**Kick-off: three-pole withdrawable air circuit breaker, 630 A, with its cradle**

Our panel-building customers protect low-voltage incomers and large feeders with fixed breakers, and must shut down a whole board to service one. They want a breaker that one fitter can isolate, draw out and hoist off. We expect to sell 2,000 a year.

**Electrical**
- 630 A, 690 V, 50 Hz, to IEC 60947-2. The boards are rated 85 kA at 415 V and 12 kV impulse.
- At most 100 W of heat at rated current.
- Trips by itself on overload and short circuit, without control supply.
- Local and remote operation. Control supply 24 V DC, behind a 6 A breaker; if it fails, the breaker opens and stays open.

**Fit**
- Space, everything included: 430 wide, 560 high, 460 deep.
- Busbars at the rear, 60 wide, 95 pitch, each with two M12 bolts 25 apart across the bar, 16 from its end.
- Floor bolts: four M10, 316 x 100. Earth lug: M8.
- Indoors, -5 to 40 °C.

**Handling**
- At most 80 kg complete, and 40 kg for the part hoisted off.
- Connected, test and isolated positions, reached with the door shut by a hand crank: at most 20 turns and 10 N m.
- If cranked out while closed, it must open before its connections to the busbars part.
- When isolated, the live contacts are covered without anyone's help.
- Ready to close again after at most eight hand pulls of 150 N, or 5 s under power.

**Cost and shop**
- Factory cost €1,800.
- We are a switchgear maker. A new tool must pay for itself within two years. Our deburring drum takes pieces up to 300 mm, and we have nobody to brush edges by hand.

The designer's answer:

**What the fault current asks for**

The 630 A is the easy part. At 85 kA the standard asks for a making peak of 2.2 x 85 = 187 kA, and that peak sets most of the layout. It tries to lift the contacts off each other, and it pushes the whole breaker out of its cradle, by my estimate with up to 16 kN. The other loads are small: about 1.2 kN to push the connections home, and a hand on a crank.

**Poles behind, mechanism in front**

Three poles at 95 pitch, with chambers 72 wide and walls of 23 between them, make a case 284 wide, or 290 with a 3 mm steel cheek on each side. The mechanism could stand beside the poles or in front of them. From motor clutch to handle arm it is 126 wide. Beside the poles that gives 416, and the cradle needs another 32 on each side: 480, against 430 allowed. In front it costs depth, and leaves only 1 of the 460. The cradle is 354 wide.

The 40 kg limit decides what stays behind. Terminals, spring-loaded finger clusters, rear wall and shutter belong to the cradle. Of the main connections, only plain copper stabs, 50 x 15, travel with the breaker.

**Conductors and contacts**

The heat limit sets the copper. A stab carries 630 / 750 = 0.84 A/mm². The tightest place is the flexible joint to the moving contact: six braids of 35 mm², so 3.0 A/mm². I estimate 70 W in all.

Each pole has six contact fingers. One solid contact would touch at few points and take the whole repulsion there. Each finger pivots 19 below its heel, with a tail 45 long below the pivot, so the fault current in the tail presses the heel on. I estimate 220 N from this plus 105 N from the spring, against 290 N of repulsion. Silver-tin-oxide tips carry the current. The toes of the middle four part last, on tungsten-copper, and hand the arc to twelve notched steel plates.

The poles sit in two compression-moulded halves of BMC. Boxes built up from laminate would need no mould, but they would leave joints round every chamber for hot gas. Two moulds serve 2,000 sets a year and also form bolt seats, nut pockets and a tongue that seals the joint. Both halves need draft and inside fillets of 2.

**Stored energy for closing**

A solenoid could close the poles directly. The stroke needs about 20 J in some 35 ms, which is 0.57 kW, or 24 A at 24 V before losses. That is four times what the supply breaker carries, and no hand could replace it. So a spring closes the poles. It works from 2.0 kN down to 0.8 kN over 14.2 mm: 1.4 kN x 14.2 mm = 20 J. That only equals the estimated need; the reserve for friction and for closing on a fault has to be worked out.

A cam shaft compresses it over 240° and releases it over the last 120°. The handle gains two 20° teeth a stroke, so 240 / 40 = six pulls. A bought 60 rpm gear motor through 18 : 66 teeth turns the shaft at 98°/s and needs 2.4 s. A one-way clutch keeps the motor still when the handle is used.

The drive cam lifts a toggle, which turns the pole shaft 55°. One end of the toggle hangs on a trip latch. If the latch yields, the toggle folds wherever the cam stands, so the breaker can open even while it is closing. The three cams on the cam shaft, the closing and trip latches, the toggle links and their pins are case-hardened 16MnCr5. Lightly loaded levers are plain S355 or sheet.

**Racking, and staying in**

A screw that pulls the carriage directly would need 50 / 1.75 = 29 turns with an M12 thread, against 20 allowed. A coarser thread would cure that, but would still pull at one point in the middle of a carriage 311 wide. Instead the M12 screw moves a rack by 29.6, which turns a cross shaft with an arm and link on each side. That takes 17 turns and drives both sides together. Even if the 1.2 kN acted at the worst lever, 37.6 mm, the shaft would see 45 N m, the rack 3.0 kN and the crank about 0.2 x 3.0 kN x 12 mm = 7.2 N m.

The arms stop 8.6° past centre, but I do not want 16 kN to pass through them. Two hooks of 5 mm S700MC take 8 kN each from pads on the cheeks straight to the rear wall. Over the pad a hook is 25 high and its middle lies 16.5 off the line of pull: 64 MPa of tension plus 253 MPa of bending, 317 MPa. S355 would have only a tenth in hand; S700MC gives 700 / 317 = 2.2. But the hooks stand 1.5 off their pads, and the rail latches only 0.6 off their pins, so latches and arms would meet the push first: the hooks must sit closer. The BMC wall, whose four M6 inserts would see 4 kN each, is still to be worked out. A track in each racking link drops and lifts its hook.

A rod riding on a fixed cam trips the breaker within 3.5 mm of racking. The stabs have 8 mm of wipe, so the poles are released first. Eight sliding control contacts stay made as far as test, and two sprung copper leaves keep the breaker earthed along the way. The shutter drops by springs as the breaker leaves. Springs alone would let a hand lift it off live contacts. With the breaker out, a padlock with a 6 mm shackle therefore ties a stud on the shutter to an eye in the base pan. In holes of 7 it lets the shutter rise by 1, and the shutter laps its windows by 6.

**Making it for €1,800**

A press tool for a side plate 431 high would not pay at this volume, so sides, pan, hood and top cover are laser-cut and bent from DC01. These and the other sheets over 300 are too big for the drum and would keep square edges, so a contractor rounds them by machine before they are bent. Small repeated pieces are different: 72 identical cluster fingers per breaker make 144,000 a year, which speaks for a blanking tool. The six terminals are one piece, turned over for the lower row. Links, arms and hooks serve either hand. Visible housings are moulded in flame-retardant PC-ABS. Barriers are routed from laminate, which needs no tool.

I buy the gear motor, clutch, lined bushes, microswitches, counter, display, rail terminals, coil driver and timer, and all fasteners.

**Order of assembly**

Conductors and fingers are brazed first. They go into the rear case with the moving contacts, and the front case is threaded over the links, top first. The closing spring is caged on its strut in a press, so the strut goes into the mechanism without pushing on it. The mechanism is built up on its left plate, closed with the right one and bolted to the case. Cheeks, trip unit and cover follow. The base gets its racking drive and carriage, then the breaker is set on the rails. Rear wall, hooks, sides, hood and front panel close the cradle round it.

**Check against the brief**

*Fit.* Over earth bolt, screw heads and lock knob it measures 391 x 501 x 418 when connected. Isolated, the breaker's nose brings the depth to 459 against 460. With only 1 in hand that is not shown to be met: the tolerances must be added up, and the cover made flatter if they take more. While it is pulled, the handle reaches about 500 even when connected. Terminals, floor bolts and earth stud: met, but the lower terminals reach 68 below the feet, so the floor plate must end at least 14 in front of them. Racking with the door shut is met if the door stands more than 16 in front of the cradle's front edge, with a cut-out of about 300 x 338. Floor plate, door and room for the handle have still to be asked of the panel builders.

*Mass.* I estimate 70 kg complete and 34 kg for the part hoisted off, both to be weighed.

*Electrical.* 630 A, 690 V, 85 kA and 12 kV to IEC 60947-2, 100 W and work at -5 and 40 °C are all to be tested. The terminals stand 35 apart, where 14 is needed for 12 kV. I have not worked the fault load through the toggle; that must be done before release. Tripping without supply is not met yet: the trip unit's regulator would burn 11 to 22 W in a small package, and it needs a switched shunt before the board is built. If the supply fails, a release opens the poles and bars closing: met by design, to be tested. Buttons, coils and motor give local and remote operation: met. The coils draw short pulses of 10 and 15 A; whether the 6 A breaker rides through them is to be tested.

*Handling.* All three positions within 17 turns, of 20 allowed: met. 7.2 N m against 10 is calculated, to be tested. Six pulls of eight: met; I estimate 80 N each against 150, to be tested. 2.4 s under power against 5: met. Opening before the connections part: met, 3.5 against 8 mm. Live contacts covered when isolated: met, the shutter laps its windows by 6.

*Cost.* Not costed, and the payback of moulds and blanking tool within two years is not shown; both sums are due before a tool is ordered. Laser-cut sheet, shared hands, routed barriers and a standard thread serve it; the contractor's rounding of the large sheets adds to it.

Some weak spots are left to mend. Nothing bars the crank while the breaker is closed, and the hooks lift two to three turns before the trip; in between, only the linkage holds against a fault. A second cam, on the rack, must trip the breaker first, and the links' tracks must keep the hooks down until it has; both curves have to be worked out. Whether the padlocked shutter holds against a breaker that is cranked in is to be tested. Fully drawn out, the stab tips are still 13.5 under the top cover, so the hoist must bring the breaker forward before lifting it high. The rails must let it out by more than those 13.5, and be worked out for the longer overhang.

You will not find the second cam, the new tracks, the closer hooks, the longer rails and the trip unit's shunt in the model that follows. Each of them protects people, so the breaker cannot be released until all of them are in.

design.py (build123d, millimetres) builds the pieces and their assembly, and ends with product, the parts list, where each made piece names the folder of its shop programs. Its other words: bodies: what moves as one, the first standing still; joins: how the copies of a body hold; joints: a tree, each at 0 in the pose drawn; stops: copies that meet at the end of a range; loops: pins that close a linkage; couples: gears, screws, belts and cables; followers: pushed along until they touch; springs: their two ends; order: each copy with the way it comes from, and how far; show: about six seconds of the product at work; stands: false if it is held, hung or bolted down; mounted: what a wall, door or bench holds; bends: pressed aside as the other moves; yearly: how many are made in a year; spec: the ratings, loads, sizes and flows of such a product; drives: what moves each axis; harnesses: wires and cables with their ends, holds and runs, cut to length. Part 1 of 8:

FILE: design.py
"""Three-pole withdrawable air circuit breaker, 630 A, 690 V, in its cradle: connected, open and charged."""

import math
from functools import cache

from build123d import *


# ---------------------------------------------------------------- Plane geometry

def polar(centre, radius, angle):
    return (centre[0] + radius * math.cos(math.radians(angle)), centre[1] + radius * math.sin(math.radians(angle)))


def heading(a, b):
    return math.degrees(math.atan2(b[1] - a[1], b[0] - a[0])) % 360


def swung(point, angle, centre=(0, 0)):
    return polar(centre, math.dist(centre, point), heading(centre, point) + angle)


def seen_from(origin, point):
    return (point[0] - origin[0], point[1] - origin[1])


def meet(a, from_a, b, from_b):
    """Where two links from a and b meet, left of the line from a to b."""
    span = math.dist(a, b)
    return polar(a, from_a, heading(a, b) + math.degrees(math.acos((from_a**2 + span**2 - from_b**2) / (2 * from_a * span))))


# ---------------------------------------------------------------- Sizes
# y = 0 is the front edge of the cradle, z = 0 the tips of the lower terminals.
# Pairs are (y, z) on side plates and in the mechanism, (x, z) on the front and rear; names in _X, _Y, _Z are places or spans.

O = (0, 0)
SIDES = (-1, 1)
LEFT, RIGHT, FRONT, REAR, BELOW, ABOVE = [-1, 0, 0], [1, 0, 0], [0, -1, 0], [0, 1, 0], [0, 0, -1], [0, 0, 1]
DRAFT, DEEP_DRAFT = 0.5, 1
CASE_FILLET, WALL_FILLET = 2, 2.5  # in the inside corners of the breaker's cases and of the rear wall
PLAY = 0.2  # end play of levers and rollers
RUN = 0.05  # off a shaft that turns
TIGHT = 0.03  # on a pin that is pressed in
CLEAR = {3: 3.4, 4: 4.5, 5: 5.5, 6: 6.6, 8: 9}
WASHER = {3: (3.2, 7, 0.5), 5: (5.3, 10, 1), 6: (6.4, 12, 1.6), 8: (8.4, 16, 1.6)}  # bore, outside, thickness
LARGE_WASHER = (5.3, 15, 1.2)
CONICAL_WASHER, SPRING_WASHER = (8.4, 18, 2), (5.4, 9.2, 1.2)  # pressed flat
E_CLIP = {3: (2.3, 6, 0.6), 4: (3.2, 7, 0.6), 6: (5, 11, 0.7), 8: (6, 12, 0.7), 10: (8, 16, 1), 12: (9, 18.5, 1.1), 16: (12, 23, 1.3)}  # by shaft: groove, outside, thickness
INSERT = {4: (5.6, 6), 5: (7, 8), 6: (8, 8), 8: (11, 12)}  # outside, length
CLINCH_HOLE = 8.7  # for a self-clinching nut M6
RIVET_HEAD = (2, 1)  # how much wider than its spigot a riveted end is, and how high
RATED_AMPS, POLE_PITCH = 630, 95
POLES = (-POLE_PITCH, 0, POLE_PITCH)

# Cradle frame
SIDE_OUT, SIDE_T = 177, 3
SIDE_IN = SIDE_OUT - SIDE_T
BASE_Z, TOP_Z, TOP_R = 68, 499, 25
SIDE_REAR, SHOULDER_Z, CHIN_Y = 352, 381, 6.5
FOOT_Y, FOOT_X, FOOT_HOLE_X, FOOT_HOLES_Y = (99, 237), 146, 158, (118, 218)  # four holes 11 for M10
WALL_TABS_Z, WALL_SCREW_X = (132, 332), 160
WALL_SCREWS = [(s * WALL_SCREW_X, z) for s in SIDES for z in WALL_TABS_Z]
RAIL_TAB_Y, RAIL_TAB_Z = 64, (204, 218)
HOOD_T, HOOD_Y, HOOD_SKIRT_Z, HOOD_LIPS_Z = 2.5, (110, 268.5), 460, (440, 444)
TOP_T, TOP_REAR, TOP_HEM_Z, TOP_SCREW = 1.5, 120, 430.5, (167.5, 449)
PAN_T, PAN_Y, PAN_TOP = 2.5, (11, 300), 113
PAN_LIPS_X, PAN_LIP_Z = [(-78.5, -71.5), (-48, 48), (71.5, 78.5)], 118.5  # they narrow the gap under the cover
PAN_FLOOR = BASE_Z + PAN_T
HOOD_SCREWS = [(139, 472.5), (249, 472.5)]
GUIDE_Z = 276
GUIDE_SCREWS = [(34 + 85 * k, GUIDE_Z) for k in range(4)]
PAN_SCREWS = [(y, 81) for y in (45, 75, 259, 289)]
ROLLER_Z, ROLLER_D, ROLLER_X = 120, 14, (150, 157)
ROLLERS = [(y, ROLLER_Z) for y in (24, 69, 112.5, 268.5, 296.5)]
STOP_STUD, LOCK_STUD, CODING_STUD = (153.5, 166.5), (53, 262), (34, 340.5)
STUD_TAP = {5: 9, 6: 11, 8: 9.5}  # by thread: the depth of a stud's hole
EARTH_BOLT, EARTH_HEAD_X = (359, 84.5), -198.7  # stud M8 for a lug with a hole of 8.4
EARTH_RAIL_X = (168.5, 171)
ACCESSORY_HOLES = {
    9: [(109.5, 483.5)],
    7: [(117, 340.5), CODING_STUD],
    6: [(93.5, 471), (277.5, 414.5), (187.5, 414.5), (93.5, 386), (130, 353), (278, 300.5), (188, 300.5), (144, 304), (84, 320), (130.5, 260.5), (93.5, 189), (93.5, 104)],
    5: [(18.5, 355), (18.5, 260), (51.5, 349.5), *[(8, 291 + 19.2 * k) for k in range(4)], *[(23, 301 + 19.2 * k) for k in range(3)]],
    4: [(10.5, 390.5), (50.5, 237.5), *[(y, z) for y in (183.5, 268.5) for z in (100.5, 139.5)]],
    16: [(212, 102)],
}
ACCESSORY_SLOTS = [(126, 361, 46), (89, 344.5, 42), (166, 264, 46), (69, 271.5, 42)]  # y, z, length

# Terminals, rear wall and shutter
BAR_W, BAR_T, BAR_HOLE, BAR_HOLE_PITCH, BAR_HOLE_END = 60, 15, 13, 25, 16
MID_Z, STAB_RISE = 232, 48  # stabs' height
LINE_Z, LOAD_Z = MID_Z + STAB_RISE, MID_Z - STAB_RISE
STABS = [(x, z) for z in (LINE_Z, LOAD_Z) for x in POLES]
TERMINAL_Y, TERMINAL_NOSE_Y, TERMINAL_SCREW = 354, 324, (15, 65)
TERMINAL_SEATS = [(x, MID_Z + up * (STAB_RISE + TERMINAL_SCREW[1])) for up in (1, -1) for x in POLES]
TERMINAL_SCREWS = [(x + s * TERMINAL_SCREW[0], z) for x, z in TERMINAL_SEATS for s in SIDES]
WALL_Y, WALL_Z = (304, SIDE_REAR - SIDE_T), (84, 380)
# Finger clusters: each finger has its own spring in a cage that ties both rows together and floats in its pocket, so that the cluster follows the stab
CLUSTER_Y, CLUSTER_L, CLUSTER_T, CLUSTER_PITCH, CLUSTER_N = 322, 35, 6, 6.1, 6
CLUSTER_HUMP, CLUSTER_BELLY, CLUSTER_SEAT, CLUSTER_BACK = 4, 1, 8.5, 11  # a finger's radius, and its heights over the bar
CLUSTER_ROW = [(k - (CLUSTER_N - 1) / 2) * CLUSTER_PITCH for k in range(CLUSTER_N)]
CLUSTER_SPRING = (5.8, 1, 12, 15.5, 7)  # outside, wire, fitted, free, coils: 40 N
CAGE_W, CAGE_H, CAGE_T, CAGE_FLOAT, CAGE_DROP = 44, 68, 2, 1, 0.25
CLUSTER_FLOOR, BOSS_END_Y = CLUSTER_Y + CLUSTER_L / 2 + 0.5, TERMINAL_Y - 21  # the bosses close the live inserts' seats with a floor of 4
LAMINATE = 3
MASK_Y = WALL_Y[0] - LAMINATE
SHUTTER_Y, SHUTTER_LIFT = MASK_Y - LAMINATE - PLAY, 25  # shut, it laps the mask's windows by 6
SHUTTER_GUIDES, GUIDE_SEAT_Y = [(s * 161, z) for s in SIDES for z in (MID_Z, 292)], 340
SHUTTER_HOOKS, SHUTTER_SPRING_Y, NECK = [(x, 351) for x, _ in SHUTTER_GUIDES[1::2]], 289.2, 0.7  # a neck is this part of its pin's diameter
SHUTTER_SPRING = (7, 0.6, SHUTTER_HOOKS[0][1] - SHUTTER_GUIDES[1][1] + 4 * NECK + 0.6, 30, 30)  # outside, wire, fitted, free, coils
LEVER_PIVOT, LEVER_X, LEVER_SWING = (252.5, 386), (160, 164), 30
LEVER_TOE, LEVER_TIP, TOE_R, TIP_R = polar(O, 30, -50), polar(O, 48.5, 10), 4, 3
STRIKER_Z = LEVER_PIVOT[1] + LEVER_TOE[1] - TOE_R
PADLOCK, PADLOCK_HOLE, SHUTTER_EYE_D = (282, 87), 7, 14  # with the shutter shut, its eye stands beside the base pan's
SHUTTER_EYE = (60, PADLOCK[1] + SHUTTER_LIFT)  # clear of the rack's way in from the rear

# Carriage, rails and racking drive
RACKING, RAIL_TRAVEL, RAIL_RUN = 50, 185, 73  # with the rails out, the breaker slides on along them until its case is clear of the top cover
CARRIAGE_X, CARRIAGE_Z = (152.5, 155.5), (ROLLER_Z + ROLLER_D / 2, 203.5)
CARRIAGE_PLAY = 0.7  # to the stop stud and the guide tab on each side, for the scatter of the bent carriage and cradle
RAIL_X, RAIL_Y, RAIL_Z, RAIL_GRIP_X = (148.3, 152.3), (34, 296), (132.5, 203.3), 167.5
RAIL_PINS = [(54, STOP_STUD[1]), (98, STOP_STUD[1])]
CARRYING_PINS, RAIL_REBATE = [(126, 200), (245, 200)], (16, 1.8)  # wide, deep: the pins' heads run in it and tie the rails together
LATCH_PIVOT, LATCH_X, LATCH_TAB_Y, LATCH_TAB_Z, LATCH_LIFT, LATCH_STOP_R, LATCH_STOP_WAY = (118, 226), (159, 162), 40, (230.5, 240.5), 10, 16, 165
LATCH_PIN, LATCH_GAP, LATCH_LEAD = (66, LATCH_PIVOT[1]), 0.6, 33  # the pin passes under the thumb tab and lifts the latch by a lead-in of this angle
LIFTING_PINS = [(60, GUIDE_Z), (238, 318)]  # the breaker's centre of gravity lies between these, and a sling rises clear from each
MODULE, BACKLASH = 1.5, 0.15
CROSS_SHAFT, CROSS_LUG_X, RACK_PINION_N = (165, 95), 141, 20
# On each side an arm and a link drive the carriage. They straighten as the stabs enter, and stop past centre
RACKING_ARM, RACKING_LINK, RACKING_SLANT, RACKING_LINK_X, ARM_X, ARM_FLAT = 34, 46, 15, (155.7, 159.7), (159.9, 164.9), 6
ARM_PIN = polar(CROSS_SHAFT, RACKING_ARM, 0)
DRIVE_PIN, OVERRUN = polar(ARM_PIN, RACKING_LINK, RACKING_SLANT), 1.5  # the carriage runs on 0.7 as they pass centre, and has room for this much
ARM_SWING = heading(CROSS_SHAFT, meet(CROSS_SHAFT, RACKING_ARM, (DRIVE_PIN[0] - RACKING, DRIVE_PIN[1]), RACKING_LINK))
RACK_PINION_R = MODULE * RACK_PINION_N / 2
RACK_TRAVEL = math.radians(ARM_SWING) * RACK_PINION_R
# Two bearing plates, welded to screw block and pan, guide the rack and carry the cross shaft on both sides of its pinion
SCREW_BLOCK_W, BEARING_PLATE_T, RACK_PINION_W = 40, 6, 26
RACK_PINION_END = SCREW_BLOCK_W / 2 - 1 - PLAY / 2
PINION_PIN_X = RACK_PINION_W / 2
RACK_W, RACK_NUT_Y, SCREW_LEAD = SCREW_BLOCK_W - 2 * PLAY, (70, 90), 1.75
RACK_LINE, RACK_GAPS_Y = CROSS_SHAFT[1] - RACK_PINION_R, [CROSS_SHAFT[0] + k * math.pi * MODULE for k in range(-9, 3)]
RACK_END, RACK_Z, RACK_TONGUE_T = 181, (PAN_FLOOR + 0.1, PAN_FLOOR + 32.1), 8
SCREW_Y, BLOCK_Y, SOCKET_HEX, SOCKET_DEPTH = (-10, 124), (16, 36), 10.2, 14  # for a hexagon of 10
THRUST_Y = BLOCK_Y[1] + 1 + PLAY / 2
DIAL_ARM_Y, DIAL_ARM, DIAL_ARM_RISE, DIAL_LUG_Y, DIAL_PIN_OFFSET, DIAL_PIN_RISE, DIAL_SWING = 153.5, 36, 47.6, 138, -22, 46, 76
DIAL_Y, DIAL_ROD_Y, DIAL_BEND = (-27, -23), -25, 7.5
CRANK_Y, CRANK_PINS_Y, CRANK_LUG_Y = (-31, 225), (48, 128), 200
CRANK_T, CRANK_EYE_R = 4, 5
CRANK_SLOT, CRANK_SLOT_DEPTH = CRANK_T + PLAY, 2 * CRANK_EYE_R + PLAY / 2
# Between connected, test and isolated the interlock rod rides on its cam and holds the trip shaft turned
TEST_TRAVEL, INTERLOCK_X, INTERLOCK_NOSE, NOSE_R, INTERLOCK_LIFT = 35, (-61, -58), (75, 118), 3, 6
INTERLOCK_TRAVEL, INTERLOCK_TURN = 8, 35  # 3.5 of lift trip the breaker; rod and trip shaft have room for this much
INTERLOCK_JIG_HOLES = [(INTERLOCK_X[0] - 11, y) for y in (30, 75)]  # pins through these place the cam on the pan for welding
INTERLOCK_STUDS = [(INTERLOCK_NOSE[0], z) for z in (138, 305)]
# A short circuit pushes the breaker out with up to 16 kN. Two hold-in hooks take that from pads on its cheeks straight back to the rear wall, at the height of the load.
# A track in each racking link shuts its hook as the link passes centre, and lifts it before the breaker moves out
HOLD_IN_X, HOLD_IN_PIVOT, HOLD_IN_PIN, HOLD_IN_GAP, HOLD_IN_BITE, HOLD_IN_TOP, HOLD_IN_LIFT = (146, 151), (328, MID_Z), (212, 228), 1.5, 6, 262, 5
HOLD_IN_SLOT, HOLD_IN_PIVOT_X = (217, 264), (138, 158)  # its way through wall and mask; its pivot, which a shutter screw keeps in
LINK_TRACK_PLAY = 1.2  # the pin lies on the track's floor, and its roof keeps the hook from jumping
PAD_Y, PAD_Z = (156, 184), (228, 236)
LINK_TRACK_R, LINK_TRACK_WAY, LINK_TRACK_RISE, LINK_TRACK = math.dist(DRIVE_PIN, HOLD_IN_PIN), heading(DRIVE_PIN, HOLD_IN_PIN), 5.5, (-1.5, 2.5, 11.5, 31)  # from that way on: the track's start, its ramp, its end

# Racking panel
PANEL_X, PANEL_Z, PANEL_Y, PANEL_CROWN, PANEL_CROWN_X = (-149.6, 146.7), (68.5, 114.3), -25.5, 9.5, (-80, 77)
SOCKET, DIAL, KNOB, CRANK_HOLE = (-2, 91), (-47.4, 91), (43.3, 91), (-106.3, 81.5)
PANEL_SCREWS, PANEL_WELLS, PANEL_TIES = [(-138.3, 97), (135, 85.5)], (13.5, 12), (13, 9)
PANEL_RECESS, PANEL_RECESS_X = 4, (-125, -87.4)
SKIN = 2.5  # wall of cover and panel
KNOB_SEAT_Y, KNOB_GATE_Z, KNOB_TURN, WAVE_T, BLADE_T = -27, -14.6, 19, 0.5, 1.5
BLADE_Y = KNOB_SEAT_Y + SKIN + WAVE_T

# Breaker cases and poles
CASE_W, CASE_Y, CASE_Z, PARTING_Y = 142, (132, 287), (124, 417), 170
CHEEK_T, CHEEK_Y = 3, 42
CHEEK_OUT = CASE_W + CHEEK_T
CHEEK_SCREWS = [(y, z) for y in (153, 187) for z in (222, 335)]
CHAMBER_W, CHAMBER_Y, CHAMBER_Z, CHUTE_FRONT_Y, POCKET_Y = 36, (137, 250), CASE_Z[0] + 8, 152, 258
# Fourteen bolts with nuts clamp the halves: eight between the poles, and six through lugs on the sides, the lowest beside the carriers' pivots
CASE_BOLTS_Z, CASE_BOLT_SEAT, CASE_BOSS_H, NUT_FLATS, NUT_H = (161, 225, 305, 395), CASE_Y[0] + 8, 16, 10, 5.2
CASE_BOLTS = [(s * POLE_PITCH / 2, z) for s in SIDES for z in CASE_BOLTS_Z]
LUG_BOLT_X, LUGS_Z, LUG_X, LUG_Y = 141.5, (150, 314, 395), (135.2, 147.3), (159, 181)
LUG_BOLTS = [(s * LUG_BOLT_X, z) for s in SIDES for z in LUGS_Z]
BACK_SCREWS = [(s * POLE_PITCH / 2, z) for s in SIDES for z in (209, 330)]
TONGUE_X, TONGUES_Z, TONGUE_W, TONGUE_H = CHAMBER_W + 3.5, [(131, 142), (158, 412)], 2.4, 4  # they seal the joint round each chamber, and locate the halves
CASE_WEB_Y, TUNNEL = (222, 228), (-POLE_PITCH / 2, 143.5)  # between the poles; the sensors' leads pass through the tunnel
EARTH_LEAF_T, EARTH_SPRING_T, EARTH_LEAF_W, EARTH_LEAF_Z = 1.5, 1.2, 16, 292
EARTH_ROOT_Y, EARTH_CROWN_Y = (188, 219), (257, 264)
EARTH_LEAF_SCREWS = [(y, EARTH_LEAF_Z) for y in (196, 210)]
CASE_RELIEFS = [CARRYING_PINS[1], LIFTING_PINS[1], *EARTH_LEAF_SCREWS]
STAB_W, STAB_TIP_Y, STAB_LEAD, STAB_RAMP, BLOCK_W = 50, 320, 3.5, 30, 56
BLOCK_FACE_Y = CHAMBER_Y[1] - BAR_T
LINE_BLOCK_Z, LOAD_BLOCK_Z, BLOCK_SCREW_X, BLOCK_SCREWS_Z = (243, 326), (135, 195), 16, (143, 255)
BLOCK_SCREWS = [(x + s * BLOCK_SCREW_X, z) for z in BLOCK_SCREWS_Z for x in POLES for s in SIDES]
CONTACT_Y, CONTACT_Z = BLOCK_FACE_Y - 3, (277, 289)
ARCING_Y, ARCING_Z, ARCING_W = CONTACT_Y - 0.5, (312, 324), 32  # under the four middle fingers, whose toes part last
CARRIER_PIVOT, CARRIER_W, LEG_T = (PARTING_Y, 150), 25, 5
PIVOT_L, PIVOT_PLAY = 80, 0.5  # at each end, for the shrinkage of the two halves
# Each finger is pivoted close under its heel, so that a short circuit's force on its long tail presses the contact on harder than the current repels it
FINGER_PIN, CARRIER_PIN, TIE_PIN = (218, 264), (186, 301), (188, 240)  # with the poles closed
FINGER_T, FINGER_PITCH, FINGER_N, FINGER_ROCK, FINGER_BACK, FINGER_TAIL = 6, 8, 6, 10, 8, (-2, -45)
FINGERS = [(k - (FINGER_N - 1) / 2) * FINGER_PITCH for k in range(FINGER_N)]
FINGERS_X = [x + finger for x in POLES for finger in FINGERS]
TIP_T, TIP_HEEL, TIP_TOE = 2, (CONTACT_Y - FINGER_PIN[0], 19), (CONTACT_Y - FINGER_PIN[0] - 5.5, 58)
LEDGE_Y = FINGER_PIN[0] - FINGER_BACK
CARRIER_BACK = LEDGE_Y - 6
CONTACT_SPRING_SEAT = (189, 284)
SEAL_Z = (FINGER_PIN[1] - 14, FINGER_PIN[1] + 10)
BRAID_D, BRAID_L, BRAID_Z, TAIL_BEVEL = 7.5, 100, 151, 45  # the bevel leads each braid forward into a wide loop
CARRIER_PARTING, COMB_Z, FIN_T = 190, (271, 279), 1.8
FINS, SEAL_Y = [(k - FINGER_N / 2) * FINGER_PITCH for k in range(FINGER_N + 1)], (229.5, 232)
# The room in front of a carrier, where the links come in, is shut off from the arc: by the carrier's visor, which runs under a roof, by the chute walls' skirts and by a sill
VISOR_W, VISOR_Y, VISOR_Z = 30.5, (177.5, 199.5), (329.6, 332.6)
ROOF_Y, ROOF_Z, SILL_Z, SKIRT = 179, (335, 338.6), (224, 229), (228, 231)
LINK_WINDOW_W, LINK_WINDOW_Z = 28, (293, 334.5)
CARRIER_BUFFER, CARRIER_BUFFER_X, CARRIER_BUFFER_Z = (15, 30, 8), 22.5, 301  # wide, high, thick: two on the front wall take each carrier's blow as it opens
FRONT_RUNNER, FRONT_RUNNER_W = [(155.6, 346.5), (198, 335.8)], 20  # its knee, and its tip over the open fingers
ARC_PLATES_Y, ARC_PLATE_T, ARC_PLATE_Z, ARC_TABS_Z, CHUTE_W = [162 + 6.4 * k for k in range(12)], 2, (340, 398), (354, 386), 31
CHUTE_OUT, ARC_TAB_W, WIDE_TAB_W = CHUTE_W + LAMINATE, 8, 16
CHUTE_Z, LID_TABS_Y, LID_SCREWS_Y = 330, (175, 225), (144, 257)
CHUTE_SCREWS = [(x, y) for x in POLES for y in LID_SCREWS_Y]
CHUTE_Y, BAFFLE_Z = (CHUTE_FRONT_Y + PLAY, CHAMBER_Y[1] - PLAY), 402.5
FILTERS, FILTER_TABS, FILTER_PITCH = [(408.5, 1), (413, -1)], (-36, 20), 6  # the upper filter is turned round, so that the slots are staggered
CORE_W, CORE_BUILD, CORE_GAP, COIL_BUILD, SENSOR_COIL_L = 17, 9.6, 2.7, 4.5, 48  # iron and copper enough to read 15 times the rated current
SENSOR_RIM, LEAD_SLIT, SENSOR_FILLETS = 14.5, (1.4, 7.5), (0.8, 2.3)  # inside and outside
COIL_PLAY = 1  # a coil's eye is this much wider than the core, which lies in it toward the case's floor; the potting fills the rest
SENSOR_W, SENSOR_H, SENSOR_D, SENSOR_FLOOR = STAB_W / 2 + SENSOR_RIM, BAR_T / 2 + SENSOR_RIM + 2 * COIL_BUILD, CASE_Y[1] - POCKET_Y - PLAY, 2
SENSOR_COIL_Y, CORE_RISE = POCKET_Y + SENSOR_FLOOR + COIL_BUILD + CORE_W / 2, (BAR_T + CORE_BUILD) / 2 + CORE_GAP + COIL_BUILD
CORE_Y = SENSOR_COIL_Y - COIL_PLAY / 2

# Pole shaft and toggle
POLE_SHAFT, POLE_ARM, POLE_LINK, POLE_SWING = (100, 298), 36, 51, 55
POLE_ARM_ANGLE = heading(POLE_SHAFT, meet(POLE_SHAFT, POLE_ARM, CARRIER_PIN, POLE_LINK)) + POLE_SWING
CRANK_PIN = polar(POLE_SHAFT, POLE_ARM, POLE_ARM_ANGLE)
CARRIER_PIN_OPEN = meet(CRANK_PIN, POLE_LINK, CARRIER_PIVOT, math.dist(CARRIER_PIVOT, CARRIER_PIN))
CARRIER_SWING = heading(CARRIER_PIVOT, CARRIER_PIN_OPEN) - heading(CARRIER_PIVOT, CARRIER_PIN)
CARRIER_ORIGIN, FINGER_PIN_OPEN, TIE_PIN_OPEN, SPRING_SEAT_OPEN = (swung(point, CARRIER_SWING, CARRIER_PIVOT) for point in (O, FINGER_PIN, TIE_PIN, CONTACT_SPRING_SEAT))
FINGER_TAIL_OPEN = polar(FINGER_PIN_OPEN, math.hypot(*FINGER_TAIL), heading(O, FINGER_TAIL) + CARRIER_SWING)
CAM_SHAFT, LATCH_SHAFT = (50, 203), (26, 268)
MAIN_ARM, MAIN_ARM_ANGLE, MAIN_LINK, GUIDE_LINK, TRIP_ARM = 28, 208, 64, 55, 41
MAIN_PIN, MAIN_PIN_CLOSED = (polar(POLE_SHAFT, MAIN_ARM, MAIN_ARM_ANGLE - turn) for turn in (0, POLE_SWING))
TRIP_OVERTRAVEL, BACK_STOP, BACK_STOP_D = 0.7, (63, 319), 8  # reset, the trip latch lies on its back stop, with its blade 0.8 clear of the trip shaft
GUIDE_PIN, GUIDE_PIN_CLOSED = (polar(LATCH_SHAFT, TRIP_ARM, 254 - turn) for turn in (TRIP_OVERTRAVEL, 0))
KNEE, KNEE_LATCHED, KNEE_CLOSED = (meet(main, MAIN_LINK, guide, GUIDE_LINK) for main, guide in ((MAIN_PIN, GUIDE_PIN), (MAIN_PIN, GUIDE_PIN_CLOSED), (MAIN_PIN_CLOSED, GUIDE_PIN_CLOSED)))
KNEE_TRIPPED = meet(MAIN_PIN, MAIN_LINK, CAM_SHAFT, math.dist(CAM_SHAFT, KNEE_CLOSED))
TRIP_SWING = heading(LATCH_SHAFT, meet(KNEE_TRIPPED, GUIDE_LINK, LATCH_SHAFT, TRIP_ARM)) - heading(LATCH_SHAFT, GUIDE_PIN)
CAM_T, LINK_T, POLE_LINK_T, CAM_ROLLER_R, CAM_HEX = 8, 3, 6, 9, 19
MAIN_LINK_X = CAM_T / 2 + PLAY
TRIP_LATCH_X = MAIN_LINK_X + LINK_T
GUIDE_LINK_X = TRIP_LATCH_X + PLAY
LINK_PIN_X = GUIDE_LINK_X + LINK_T + PLAY / 2
LINK_PINS = [*[(x, CRANK_PIN) for x in POLES], (0, KNEE)]
CRANK_HUB, CRANK_EYE, BUFFER = 16, 9, (11.6, 18, 16)  # the buffer is stretched over a spacer of 12
CRANK_FLANK = POLE_ARM_ANGLE + math.degrees(math.acos((CRANK_HUB - CRANK_EYE) / POLE_ARM))
OPEN_STOP = polar(polar(POLE_SHAFT, POLE_ARM / 2, POLE_ARM_ANGLE), (CRANK_HUB + CRANK_EYE + BUFFER[1]) / 2, CRANK_FLANK)

# Stored-energy mechanism
PLATE_IN, PLATE_T, PLATE_TAP, POLE_SHAFT_SLOT = 39, 4, 12, 21  # the pole shaft runs in the cheeks, 0.5 clear of the plates, which back it up in a short circuit
PLATE_OUT = PLATE_IN + PLATE_T
CLAMP_BARS, CLAMP_BAR, CLAMP_SCREW_X = [(118, 262), (118, 354)], 12, 50
CLAMP_SCREWS, CLAMP_BOSS_Y = [(s * CLAMP_SCREW_X, z) for _, z in CLAMP_BARS for s in SIDES], CLAMP_BARS[0][0] + CLAMP_BAR / 2
CLOSING_TURN, OVER_CENTRE, DRIVE_IDLE, DRIVE_RISE = 120, 15, 5, 74  # the rise comes early, so that the contacts meet while the spring still drives hard
CAM_RELIEF = 1  # the rounds of drive cam and stop cam stay this far under knee and nose, so that both latches run on past their release shafts as they reset
KNEE_LOW, KNEE_HIGH, RISE_START = math.dist(CAM_SHAFT, KNEE) - CAM_RELIEF, math.dist(CAM_SHAFT, KNEE_CLOSED), heading(CAM_SHAFT, KNEE_LATCHED) - DRIVE_IDLE
ROCKER_SHAFT, ROCKER_ARM, ROCKER_TAIL, CHARGE_X = (8, 168), 38, 25, 20
CHARGE_LOW, CHARGE_LIFT = 25, 22  # roller's distance from the cam shaft
CHARGED_R = CHARGE_LOW + CHARGE_LIFT * (1 + math.cos(math.pi * OVER_CENTRE / (CLOSING_TURN + OVER_CENTRE))) / 2
CHARGE_ROLLER, CHARGE_ROLLER_LOW = (meet(ROCKER_SHAFT, ROCKER_ARM, CAM_SHAFT, r) for r in (CHARGED_R, CHARGE_LOW))
ROCKER_SWING = heading(ROCKER_SHAFT, CHARGE_ROLLER) - heading(ROCKER_SHAFT, CHARGE_ROLLER_LOW)
SPRING_ROLLER, SPRING_BEAM, BEAM_T, BEAM_H, PLUNGER_SEAT = polar(ROCKER_SHAFT, ROCKER_TAIL, 286), (121, 143.5), 16, 30, 21
BEAM_SCREWS, BEAM_FACE = [(SPRING_BEAM[0], SPRING_BEAM[1] + s * 8) for s in SIDES], (SPRING_BEAM[0] - BEAM_T / 2, SPRING_BEAM[1])
PLUNGER_STROKE = SPRING_ROLLER[0] - swung(SPRING_ROLLER, -ROCKER_SWING, ROCKER_SHAFT)[0]
CLOSING_SPRING = (32, 6, BEAM_FACE[0] - SPRING_ROLLER[0] - PLUNGER_SEAT, 101, 9)
PLUNGER_END, PLUNGER_TAP, SLEEVE_STEP = PLUNGER_SEAT + 64, 14, (13, 28)  # a washer on the plunger's end meets the step in the sleeve just beyond the stroke, and cages the spring
CONTACT_SPRING = (6.4, 1.2, LEDGE_Y - CONTACT_SPRING_SEAT[0], 24.5, 10)
RETURN_SPRING, LATCH_SPRING = (15, 2.2, 95, 87, 29), (6, 0.7, 31.5, 25.5, 21)  # hooked
RESET_SPRING = (9, 1.1, 47, 38, 21)  # hooked; it brings the trip latch home with 290 N mm, against a drag of 130 to 200 under the trip shaft
RETURN_SPAN, LATCH_SPAN, RESET_SPAN = (fitted - wire - NECK * pin for (_, wire, fitted, *_), pin in ((RETURN_SPRING, 6), (LATCH_SPRING, 4), (RESET_SPRING, 4)))  # between the pins in its hooks
STOP_CAM_X, STOP_NOSE_R, STOP_TOOTH_R, STOP_TOOTH_ANGLE = (-24, -18), 30, 36, 150
STOP_CAM_R = STOP_NOSE_R - CAM_RELIEF
ROOT_R = 0.8  # relief at the root of a hardened tooth
CAM_BORE, CAM_TUBE, STOP_CAM_TURN = CAM_HEX + 2 * RUN, (22, 24), 60  # the cams slide onto the hexagon, between spacers of precision tube 24 x 1
CAM_SPACERS_X = {"End": (CHARGE_X + CAM_T / 2, PLATE_IN - PLAY / 2), "Left": (STOP_CAM_X[1], -CAM_T / 2), "Right": (CAM_T / 2, CHARGE_X - CAM_T / 2)}
TRIP_LATCH_R, CLOSE_LATCH_R, CLOSE_LATCH_SWING, CLOSE_OVERTRAVEL, RELEASE_TURN = 68, 38, 10, 1.4, 22
TRIP_SHAFT, CLOSE_SHAFT = polar(LATCH_SHAFT, TRIP_LATCH_R + 0.3, 92), polar(LATCH_SHAFT, CLOSE_LATCH_R + 0.3, 138)
PADDLE_T, PADDLE_LONG, PADDLE_SHORT, PAD_R = 4, 22, 15, 4
SHAFT_FLAT, FLAP_T, FLAP_W, FLAP_SCREWS_X, FLAP_TURN = 4, 2, 30, (-16, 16), 24
WING_X, WING_RISE, WING_L = -35, (6, 12), 24  # on the flap; the interlock rod's finger lifts it
INTERLOCK_FINGER, INTERLOCK_FINGER_H, INTERLOCK_SLANT = (TRIP_SHAFT[0] + 11.5, TRIP_SHAFT[1] + WING_RISE[0]), 12, 11  # the slant passes the trip unit's corner
TRIP_NOTCH = ((-TRIP_LATCH_X - 1, TRIP_LATCH_X + 1), heading(TRIP_SHAFT, LATCH_SHAFT) - (RELEASE_TURN + FLAP_TURN) / 2)  # its span, and the way it faces
TRIP_RELIEF = TRIP_NOTCH[1] - 10  # a second cut keeps the latch free when the interlock turns the shaft further
CLOSE_NOTCH = ((STOP_CAM_X[0] - 1, STOP_CAM_X[1] + 1), heading(CLOSE_SHAFT, LATCH_SHAFT) + RELEASE_TURN)
BLOCKER_X, BLOCKER_SWING, BLOCKER_LEAD, BLOCKER_FLAT, BLOCKER_FLAT_X = (-16.8, -14.8), 9, 8, 2.5, (-19, -13)
FLAG_X, FLAG_R, FLAG_ANGLE = (37.3, 38.8), 45, 162
FLAG_SWING = heading(LATCH_SHAFT, CHARGE_ROLLER_LOW) - heading(LATCH_SHAFT, CHARGE_ROLLER)
BUTTON_X = 26
# Anti-pumping: the close button turns a loose lever, and a link on it pushes the paddle's tooth by a pin. As the closing spring discharges, the spring flag's horn presses the pin
# under the tooth and the close shaft springs back; the pin comes up in front of the tooth again only when the button has been let go
PUMP_STUD, PUMP_PIN = polar(CLOSE_SHAFT, PADDLE_LONG, 90), polar(CLOSE_SHAFT, 24, 50)
PUMP_LINK, PUMP_WAY, PUMP_SWING = math.dist(PUMP_STUD, PUMP_PIN), heading(PUMP_STUD, PUMP_PIN), 27
PUMP_PIN_D, PUMP_GAP, PUMP_OUT_R, PUMP_TOOTH_R = 4, 0.8, 18.5, (22.2, 30)  # the pin's play before the tooth; from the close shaft: the pin pressed down, and the tooth
BUTTON_LEVER_X, PUMP_LINK_X, PUMP_LINK_T, PUMP_SPRING_X = BUTTON_X - PADDLE_T / 2 - PLAY, BUTTON_X + PADDLE_T / 2 + PLAY, 2.5, 34
RATCHET_X, RATCHET_ROOT, RATCHET_TIP, RATCHET_PITCH, RATCHET_GAP = (51, 57), 26, 30, 20, (18, 78)
KEY_X, CAM_SEAT = (RATCHET_X[1] - 9.5, RATCHET_X[1] - 2.5), PLATE_OUT - 11 - PLAY / 2
HANDLE_ARM_X, HANDLE_SWING, HANDLE_STOP = (65, 70), 45, polar(CAM_SHAFT, 36, 260)
PAWL_R, PAWL_LEAD, DRIVE_PAWL_ANGLE, HOLD_PAWL_ANGLE = 38, 28, 2, 105
DRIVE_PAWL, HOLD_PAWL = (polar(CAM_SHAFT, PAWL_R, angle) for angle in (DRIVE_PAWL_ANGLE, HOLD_PAWL_ANGLE))
WHEEL_N, MOTOR_PINION_N, GEAR_X, MOTOR_ANGLE = 66, 18, (-55.5, -45.5), -19
MOTOR_FLAT = 3.5  # from the axis of its 8 mm shaft
MOTOR = polar(CAM_SHAFT, MODULE * (WHEEL_N + MOTOR_PINION_N) / 2, MOTOR_ANGLE)
MOTOR_D, MOTOR_GEAR_L, MOTOR_CAN_L, MOTOR_BOSS, MOTOR_TABS = 42, 50, 67, 25, 27.6
MOTOR_HOLES = [polar(O, 16, 45 + 90 * k) for k in range(4)]
CLUTCH_X, CLUTCH_D = (-56, -45), (15, 24, 35)  # sprag clutch bearing: bore, race, outside
COIL_SEAT = PLATE_IN - BUTTON_X  # the releases lie in line with the buttons
COIL_L, COIL_W, COIL_REACH, COIL_HOLES = 36, 24, 38.5, (8, 28)
TRIP_COIL = (TRIP_SHAFT[0] - SHAFT_FLAT + COIL_REACH, TRIP_SHAFT[1] + PADDLE_SHORT)
CLOSE_COIL = (CLOSE_SHAFT[0] + PAD_R + COIL_REACH, CLOSE_SHAFT[1] - PADDLE_SHORT)
COIL_STROKE, BUTTON_STROKE = (arm * math.sin(math.radians(RELEASE_TURN)) for arm in (PADDLE_SHORT, PADDLE_LONG))
YOKE_T, COIL_POLE, COIL_SPRING_SEAT, BOBBIN_FLANGE, WINDING_D = 2, 10, 4, 1.6, 19.6
COIL_SPRING, COIL_CLIP = (6, 0.5, COIL_POLE + COIL_STROKE - COIL_SPRING_SEAT, 14, 7), -RIVET_HEAD[1] - E_CLIP[4][2]
# The trip unit's actuator and the undervoltage release hold their plungers back against springs. As the poles open, a bail draws the actuator's back;
# the undervoltage release keeps the trip shaft turned until it has voltage again
LATCHED_Y, LATCHED_X, LATCHED_FACE, MAGNET = TRIP_SHAFT[0] - SHAFT_FLAT + 64, (-BUTTON_X, 0), 14, (4, 10, 3)  # from the yoke's rear face forward
LATCHED_HOLES, FIRING_SPRING, FIRING_PLUNGER_L = [LATCHED_Y - hole for hole in COIL_HOLES], (5.4, 0.8, 20, 33.5, 17), 28
BAIL_X, BAIL_Y, BAIL_T, BAIL_SWING, BAIL_TOE_R = (PLAY - PLATE_IN, 16.5), 103.3, 2, 20, 4
# The bail pulls on a cup that slides on the actuator's rod. Its spring is caged with 37 N, more than the firing spring, and yields once the plunger is home
CUP_D, CUP_L, CUP_FLANGE, CUP_FLOOR, CUP_OVERTRAVEL, CUP_SPRING = 8.4, 6, (11, 1), 1.2, 1.2, (5.8, 1, 10.5, 15, 7)
CUP_FACE = LATCHED_Y - BAIL_Y + CUP_L
CUP_WASHER = CUP_FACE - CUP_FLOOR - CUP_SPRING[2] - WASHER[3][2]
FIRING_CLIPS = (-RIVET_HEAD[1] - COIL_STROKE - E_CLIP[3][2], CUP_WASHER - E_CLIP[3][2], CUP_FACE + CUP_OVERTRAVEL)
RESET_CAM_T, RESET_BASE_R, RESET_NOSE_R, RESET_REACH, RESET_ANGLE = 5, 13.5, 5, 21, 152
BRACKET_T, BRACKET_Z, BRACKET_SCREWS_X = 3, TRIP_COIL[1] + COIL_SEAT, (-6, 6)
DRIVERS, DRIVER_W, DRIVER_H = (-22, 56), 30, 16  # two potted modules, one on the other, on a wing of the bracket
DRIVERS_Z = [BRACKET_Z + BRACKET_T + k * DRIVER_H for k in range(3)]
# Each hooked spring runs from a pin on its lever to a post in a plate
TRIP_SHAFT_HOOK, CLOSE_SHAFT_HOOK = (TRIP_SHAFT[0] - SHAFT_FLAT - FLAP_T / 2, TRIP_SHAFT[1] - 15), polar(CLOSE_SHAFT, 10, 270)
TRIP_LATCH_HOOK, CLOSE_LATCH_HOOK, HANDLE_HOOK = polar(LATCH_SHAFT, 24, 85), (13, 245), polar(CAM_SHAFT, 29, 107)
TRIP_SHAFT_POST, CLOSE_SHAFT_POST, CLOSE_LATCH_POST = (polar(hook, LATCH_SPAN, way) for hook, way in ((TRIP_SHAFT_HOOK, 135), (CLOSE_SHAFT_HOOK, 0), (CLOSE_LATCH_HOOK, 0)))
TRIP_LATCH_POST, BLOCKER_POST, RESET_SPRING_X, HANDLE_SPRING_X = polar(TRIP_LATCH_HOOK, RESET_SPAN, 15), (50.5, 305), 12.5, 81.4
BLOCKER_HOOK = meet(BLOCKER_POST, LATCH_SPAN, LATCH_SHAFT, 22)
PUMP_POST = polar(PUMP_PIN, LATCH_SPAN, 100)
HANDLE_POST, OPENING_POST = polar(HANDLE_HOOK, RETURN_SPAN, 32), polar(MAIN_PIN, RETURN_SPAN - (8 - NECK * 6) / 2, -62)
PAWL_HOOK_R, PAWL_HOOK_LEAD, SHAFT_SPRING_X = 35.7, 14, 33.5
HOLD_HOOK, DRIVE_HOOK = (polar(CAM_SHAFT, PAWL_HOOK_R, angle + PAWL_HOOK_LEAD) for angle in (HOLD_PAWL_ANGLE, DRIVE_PAWL_ANGLE))
HOLD_POST, DRIVE_POST = (meet(CAM_SHAFT, 20, hook, LATCH_SPAN) for hook in (HOLD_HOOK, DRIVE_HOOK))
HOOKED_SPRINGS = {  # the body that it pulls, x, hook, post
    "Latch spring": [("trip shaft", -SHAFT_SPRING_X, TRIP_SHAFT_HOOK, TRIP_SHAFT_POST), ("close shaft", SHAFT_SPRING_X, CLOSE_SHAFT_HOOK, CLOSE_SHAFT_POST),
                     ("closing latch", -29.5, CLOSE_LATCH_HOOK, CLOSE_LATCH_POST), ("holding pawl", 47, HOLD_HOOK, HOLD_POST),
                     ("driving pawl", 60.5, DRIVE_HOOK, DRIVE_POST), ("close blocker", -11.5, BLOCKER_HOOK, BLOCKER_POST), ("anti-pump link", PUMP_SPRING_X, PUMP_PIN, PUMP_POST)],
    "Reset spring": [("trip latch", RESET_SPRING_X, TRIP_LATCH_HOOK, TRIP_LATCH_POST)],
    "Return spring": [("pole shaft", -26.6, MAIN_PIN, OPENING_POST), ("handle", HANDLE_SPRING_X, HANDLE_HOOK, HANDLE_POST)],
}
COILS = [TRIP_COIL, CLOSE_COIL]  # the shunt release and the closing release
GUARD_Y, GUARD_T, GUARD_SCREWS = 21, 1.5, [(42, 322), (42, 356)]

# Switches on the right cheek, size V3: three on the pole shaft, and the motor's limit switch on the cam shaft
SWITCH_L, SWITCH_H, SWITCH_T, SWITCH_HINGE, SWITCH_TILT, SWITCH_SWING, SWITCH_ROLLER_R = 27.8, 15.9, 10.3, (-11.5, 8.2), 6.9, 6.8, 2.4
SWITCH_HOLES, SWITCH_ROLLER = [(s * 11.1, -s * 5.15) for s in SIDES], swung((SWITCH_HINGE[0] + 25, SWITCH_HINGE[1] + 3.6), SWITCH_TILT, SWITCH_HINGE)
TAB_L, COMMON_TAB, BREAK_TAB, MAKE_TAB = 8, -9, 4.5, -1.5  # tabs 4.8 x 0.5
AUXILIARY_FLAT, AUXILIARY_X, LIMIT_STEP, LIMIT_X = 7.2, CASE_W - 3 * SWITCH_T, (5.2, 2.7), (CASE_W - SWITCH_T, CASE_W - 1.5)
SWITCHES = [  # x of the face that it lies on, the way it stands off that face, and the middle of its body
    *[(CASE_W - k * SWITCH_T, -1, (POLE_SHAFT[0] - AUXILIARY_FLAT - SWITCH_ROLLER_R - SWITCH_ROLLER[1], POLE_SHAFT[1] - SWITCH_ROLLER[0])) for k in range(3)],
    (LIMIT_X[0], 1, (CAM_SHAFT[0] + LIMIT_STEP[0] + SWITCH_ROLLER_R + SWITCH_ROLLER[1], CAM_SHAFT[1] - 1 - SWITCH_ROLLER[0])),
]
AUXILIARY_SCREWS, LIMIT_SCREWS = ([(y - way * v, z + u) for u, v in SWITCH_HOLES] for _, way, (y, z) in SWITCHES[2:])

# Cover
COVER_W, COVER_Z, COVER_Y, COVER_CROWN, COVER_CROWN_W = 146, (121.7, 402.3), (-22.5, 40), 8, 78
FLANGE_W, FLANGE_Y, FLANGE_Z = 157.5, (34, 46), (284, 421.5)
COVER_ROOF_Y, COVER_ROOF_T = 128, 3.2  # behind the flange only a roof as wide as the cheeks goes on, so that slings rise clear from the front lifting pins
FLANGE_BACK, FLANGE_TAB_Z = FLANGE_Y[0] + SKIN, (240.5, 266)
COVER_RIM = [(COVER_Y[1], 234), (FLANGE_BACK, 238), (FLANGE_BACK, FLANGE_Z[0]), polar((FLANGE_BACK, FLANGE_Z[0]), 100, 3)]  # along the mould's parting
LOWER_SCREW, UPPER_SCREW, SCREW_SINK = (135.2, 136), (143.6, 411), 5
EAR_X, EAR_Y, EAR_Z = 151, (CASE_Y[0], 147), (404.5, CASE_Z[1])  # on the front case, for the upper posts
LOWER_POST, UPPER_POST = 55, 90
BUTTON_Z, BUTTON_Y, BUTTON_SEAT_Y = 314.7, -26, -14
FLAG_WINDOW = (28, 14, 274)  # wide, high, z
SLOT_X, SLOT_Z, SLOT_DEPTH_Y = (50, 74.5), (134, 389), 20
GRIP_X, GRIP_Y, GRIP_TOP, GRIP_BACK, DRUM_R, DRUM_ARC = (51.7, 72.8), -22, 372, (2, 275), 50, (126, 270)
GRIP_PINS, DRUM_RIB_X, DRUM_RIB_R = [(-11, 285), (-11, 340)], 61, 42
LABEL_X, LABEL_Z, LABEL_T = (88.7, 139), (297.5, 371), 0.25
KEY_BLANK = (-26.7, 354)
COUNTER_X, COUNTER_Z, COUNTER_FACE_Y, COUNTER_SCREWS_X, COUNTER_PINS = (-118.6, -80.2), (158.8, 171.2), -13, (-124, -76), 5

# Trip unit
UNIT_X, UNIT_Z, UNIT_Y, UNIT_FACE_Y, UNIT_WALL, UNIT_FILLET = (-137.6, -56.4), (192.4, 389.2), (-24, 36), -17.5, 2, 1
UNIT_BAR_Z, OVERLAY_T, UNIT_MID_X = (306.6, 308.6), 0.5, sum(UNIT_X) / 2
UNIT_PLUG_X, UNIT_PLUG_Z, UNIT_PLUG_RISE = [UNIT_MID_X + s * 33.5 for s in SIDES], (198, 216), 1.2
RESET = (UNIT_MID_X - 0.4, 378.7)
LAMPS = [(RESET[0] + 8 * k, 369.4) for k in range(-2, 3)] + [(-112.5 + 10 * i, 311.9 + 4.5 * k) for i in range(3) for k in range(5)]
DISPLAY_X, DISPLAY_Z = (-125, -69.8), (335.6, 362.2)
KEYS = [(-120.3 + 15 * i, z) for z in (285.9, 299.5) for i in range(3)]
SETTINGS = [(-121.4 + 16 * i, 261.8 - 16 * k) for k in range(3) for i in range(4)][:10]
PORTS = [(-77.8, -69.8, 284, 300.2), (-79.3, -74.8, 220.5, 230.2)]
BOARD_Y, BOARD_T, BOARD_EDGE, SENSOR_SOCKET, SUPPLY_SOCKET = -10, 1.6, 3.5, (-104, 351), (-104, 337)
BOARD_SCREWS = [(UNIT_MID_X + s * 32, z) for s in SIDES for z in (222, 312, 378)]
LID_SCREWS, LID_SEAT_Y = [(UNIT_MID_X, z) for z in (204, 274)], BOARD_Y + BOARD_T + UNIT_WALL
UNIT_SCREWS = [(UNIT_MID_X, z) for z in (184, 393.5)]
DOOR_PIVOT, DOOR_SWING = (-21.6, 200), 144
DOOR_RING, DOOR_RING_GAP = (2, 1), 0.8  # an O-ring on each pin brakes the door

# Control circuit: leaves on the right cheek slide on tracks in the cradle from connected to test, and stand clear when isolated
CONTROL_NETS = ("+24V", "GND", "CLOSE", "OPEN", "CLOSED", "CHARGED", "HOLD", "FAULT")
CONTROL_Z, WAY_PITCH, WAY_T, WAY_RIB, SMALL_TAB, TRACK_W = 382.5, 5.25, 0.8, 1, 2.8, 4  # tabs 2.8 x 0.8
WAYS_Z, WAY_RIBS_Z = ([CONTROL_Z + (k - (n - 1) / 2) * WAY_PITCH for k in range(n)] for n in (len(CONTROL_NETS), len(CONTROL_NETS) + 1))
CONTROL_BLOCK_Z = (WAY_RIBS_Z[0] - 1, WAY_RIBS_Z[-1] + 1)
LEAF_BLOCK_X, LEAF_BLOCK_Y, LEAF_ROOT_Y, LEAF_HUMP_Y, LEAF_SCREWS = CHEEK_OUT + 3, (80, 110), 98, 140, [(86, CONTROL_Z + s * 12) for s in SIDES]
TRACK_X, TRACK_SCREW_Y, TRACK_BLOCK_Y, TRACK_BLOCK_SCREWS = 162, 152, (90, 157), [(y, CONTROL_Z) for y in (111, 141)]
TRACK_START_Y, TRACK_LEG_Y, TRACK_STEP_X = LEAF_HUMP_Y - TEST_TRAVEL - 4, 94, 167

ROW, SHELF_Z, SHELF_T, SHELF_W = (85, 50), 443.5, 2.5, 90  # the control terminals stand on a shelf under the top cover
HAT_W, HAT_BASE, HAT_H, HAT_T = 35, 27, 7.5, 1  # top-hat rail 35 x 7.5 to EN 60715
ROW_PITCH, ROW_DEPTH, ROW_FOOT, ROW_MOUTH, END_PLATE_T, END_STOP_T = 5.2, 47.7, 5.5, 22.8, 2.2, 9.5
ROW_TIERS = (ROW_DEPTH, 37), (33.4, 47.5)
ROW_Z, ROW_X = SHELF_Z + HAT_H - ROW_FOOT, [ROW[0] + s * len(CONTROL_NETS) * ROW_PITCH / 2 for s in SIDES]
SHELF_SCREWS, HAT_SCREWS = [(ROW[0] + s * 37.5, 465) for s in SIDES], [(ROW[0] + s * 37.5, ROW[1]) for s in SIDES]
BOND_SCREW, BOND_FACES, STRAP_T, STRAP_W = (97, 275), [(-CASE_W, 1), (-PLATE_OUT, -1)], 2, 16  # a copper strap earths the mechanism to the left cheek
GROMMET, COUNTER_LEADS, TRUNK_Z, SADDLE_H, SADDLE_BASE = (57, 305), (sum(COUNTER_X) / 2, sum(COUNTER_Z) / 2), 376, 7.5, 2
FOOT_SADDLE = (-80, TUNNEL[1])
SADDLES = {  # what it is screwed to, its seat, the way it stands, and the way of the wires
    "right": ("Front case", (POLES[2], CASE_Y[0], TRUNK_Z), FRONT, RIGHT),
    "middle": ("Front case", (POLES[1], CASE_Y[0], TRUNK_Z), FRONT, RIGHT),
    "left": ("Front case", (POLES[0], CASE_Y[0], TRUNK_Z), FRONT, RIGHT),
    "sensors foot": ("Front case", (FOOT_SADDLE[0], CASE_Y[0], FOOT_SADDLE[1]), FRONT, RIGHT),
    "sensors low": ("Front case", (-135, CASE_Y[0], 180), FRONT, ABOVE),
    "sensors high": ("Front case", (-135, CASE_Y[0], 300), FRONT, ABOVE),
    "trip unit": ("Left cheek", (-CASE_W, 80, TRUNK_Z), RIGHT, REAR),
    "sensors front": ("Left cheek", (-CASE_W, 80, 352), RIGHT, REAR),
    "counter high": ("Left cheek", (-CASE_W, 62, 305), RIGHT, ABOVE),
    "counter low": ("Left cheek", (-CASE_W, 62, 195), RIGHT, ABOVE),
    "switches": ("Right cheek", (CASE_W, 66, 345), LEFT, ABOVE),
    "limit": ("Right cheek", (CASE_W, 121, 272), LEFT, ABOVE),
    "motor": ("Right cheek", (CASE_W, 112, 206), LEFT, ABOVE),
    "closing": ("Right plate", (PLATE_OUT, GROMMET[0], 336), RIGHT, ABOVE),
    "side": ("Right side", (SIDE_IN, 150, 412), LEFT, REAR),
    "lip": ("Arc hood", (140, HOOD_Y[0], 468), FRONT, RIGHT),
}


# ---------------------------------------------------------------- Sketches and features

def outline(points):
    """A face through corners (u, v) or (u, v, radius)."""
    corners = []
    for before, here, after in zip([points[-1], *points], points, [*points[1:], points[0]]):
        at, radius = Vector(*here[:2]), here[2] if len(here) > 2 else 0
        if radius:
            a, b = (Vector(*before[:2]) - at).normalized(), (Vector(*after[:2]) - at).normalized()
            half = math.acos(a.dot(b)) / 2
            run = radius / math.tan(half)
            corners.append([at + a * run, at + (a + b).normalized() * (radius / math.sin(half) - radius), at + b * run])
        else:
            corners.append([at])
    edges = []
    for corner, following in zip(corners, [*corners[1:], corners[0]]):
        if len(corner) == 3:
            edges.append(Edge.make_three_point_arc(*corner))
        if (following[0] - corner[-1]).length > 1e-6:
            edges.append(Edge.make_line(corner[-1], following[0]))
    return face_of(edges)


def face_of(edges):
    face = Face(Wire(edges))
    return face if face.normal_at().Z > 0 else -face


def rect(u0, u1, v0, v1, radius=0):
    return outline([(u0, v0, radius), (u1, v0, radius), (u1, v1, radius), (u0, v1, radius)])


def around(centre, wide, high, radius=0):
    return rect(centre[0] - wide / 2, centre[0] + wide / 2, centre[1] - high / 2, centre[1] + high / 2, radius)


def inset(us, vs, by, radius=0):
    return rect(us[0] + by, us[1] - by, vs[0] + by, vs[1] - by, radius)


def disc(centre, d):
    return face_of([Edge.make_circle(d / 2, Plane((*centre, 0)))])


def flatted(d, flat, ways, centre=O):
    """A round with flats at that distance from its middle, facing these ways."""
    half = math.degrees(math.acos(2 * flat / d))
    edges = []
    for way, following in zip(ways, [*ways[1:], ways[0] + 360]):
        rim = [polar(centre, d / 2, a) for a in (way - half, way + half, (way + following) / 2, following - half)]
        edges += [Edge.make_line(*rim[:2]), Edge.make_three_point_arc(*rim[1:])]
    return face_of(edges)


def hexagon(across, centre=O):
    return outline([polar(centre, across / math.sqrt(3), 60 * k) for k in range(6)])


def arm(a, radius_a, b, radius_b):
    """Two rounds and the tangents between them: a link, a lever or a slot."""
    way, flank = heading(a, b), math.degrees(math.acos((radius_a - radius_b) / math.dist(a, b)))
    near = [polar(a, radius_a, way + turn) for turn in (flank, 180, -flank)]
    far = [polar(b, radius_b, way + turn) for turn in (-flank, 0, flank)]
    return face_of([Edge.make_three_point_arc(*near), Edge.make_line(near[2], far[0]), Edge.make_three_point_arc(*far), Edge.make_line(far[2], near[0])])


def long_hole(a, b, width):
    return arm(a, width / 2, b, width / 2)


def arc_slot(radius, start, end, width):
    half, middle = width / 2, (start + end) / 2
    outer, inner = ([polar(O, r, a) for a in (start, middle, end)] for r in (radius + half, radius - half))
    caps = [(outer[k], polar(polar(O, radius, a), half, a + turn), inner[k]) for k, a, turn in ((2, end, 90), (0, start, -90))]
    return face_of([Edge.make_three_point_arc(*arc) for arc in (outer, caps[0], inner, caps[1])])
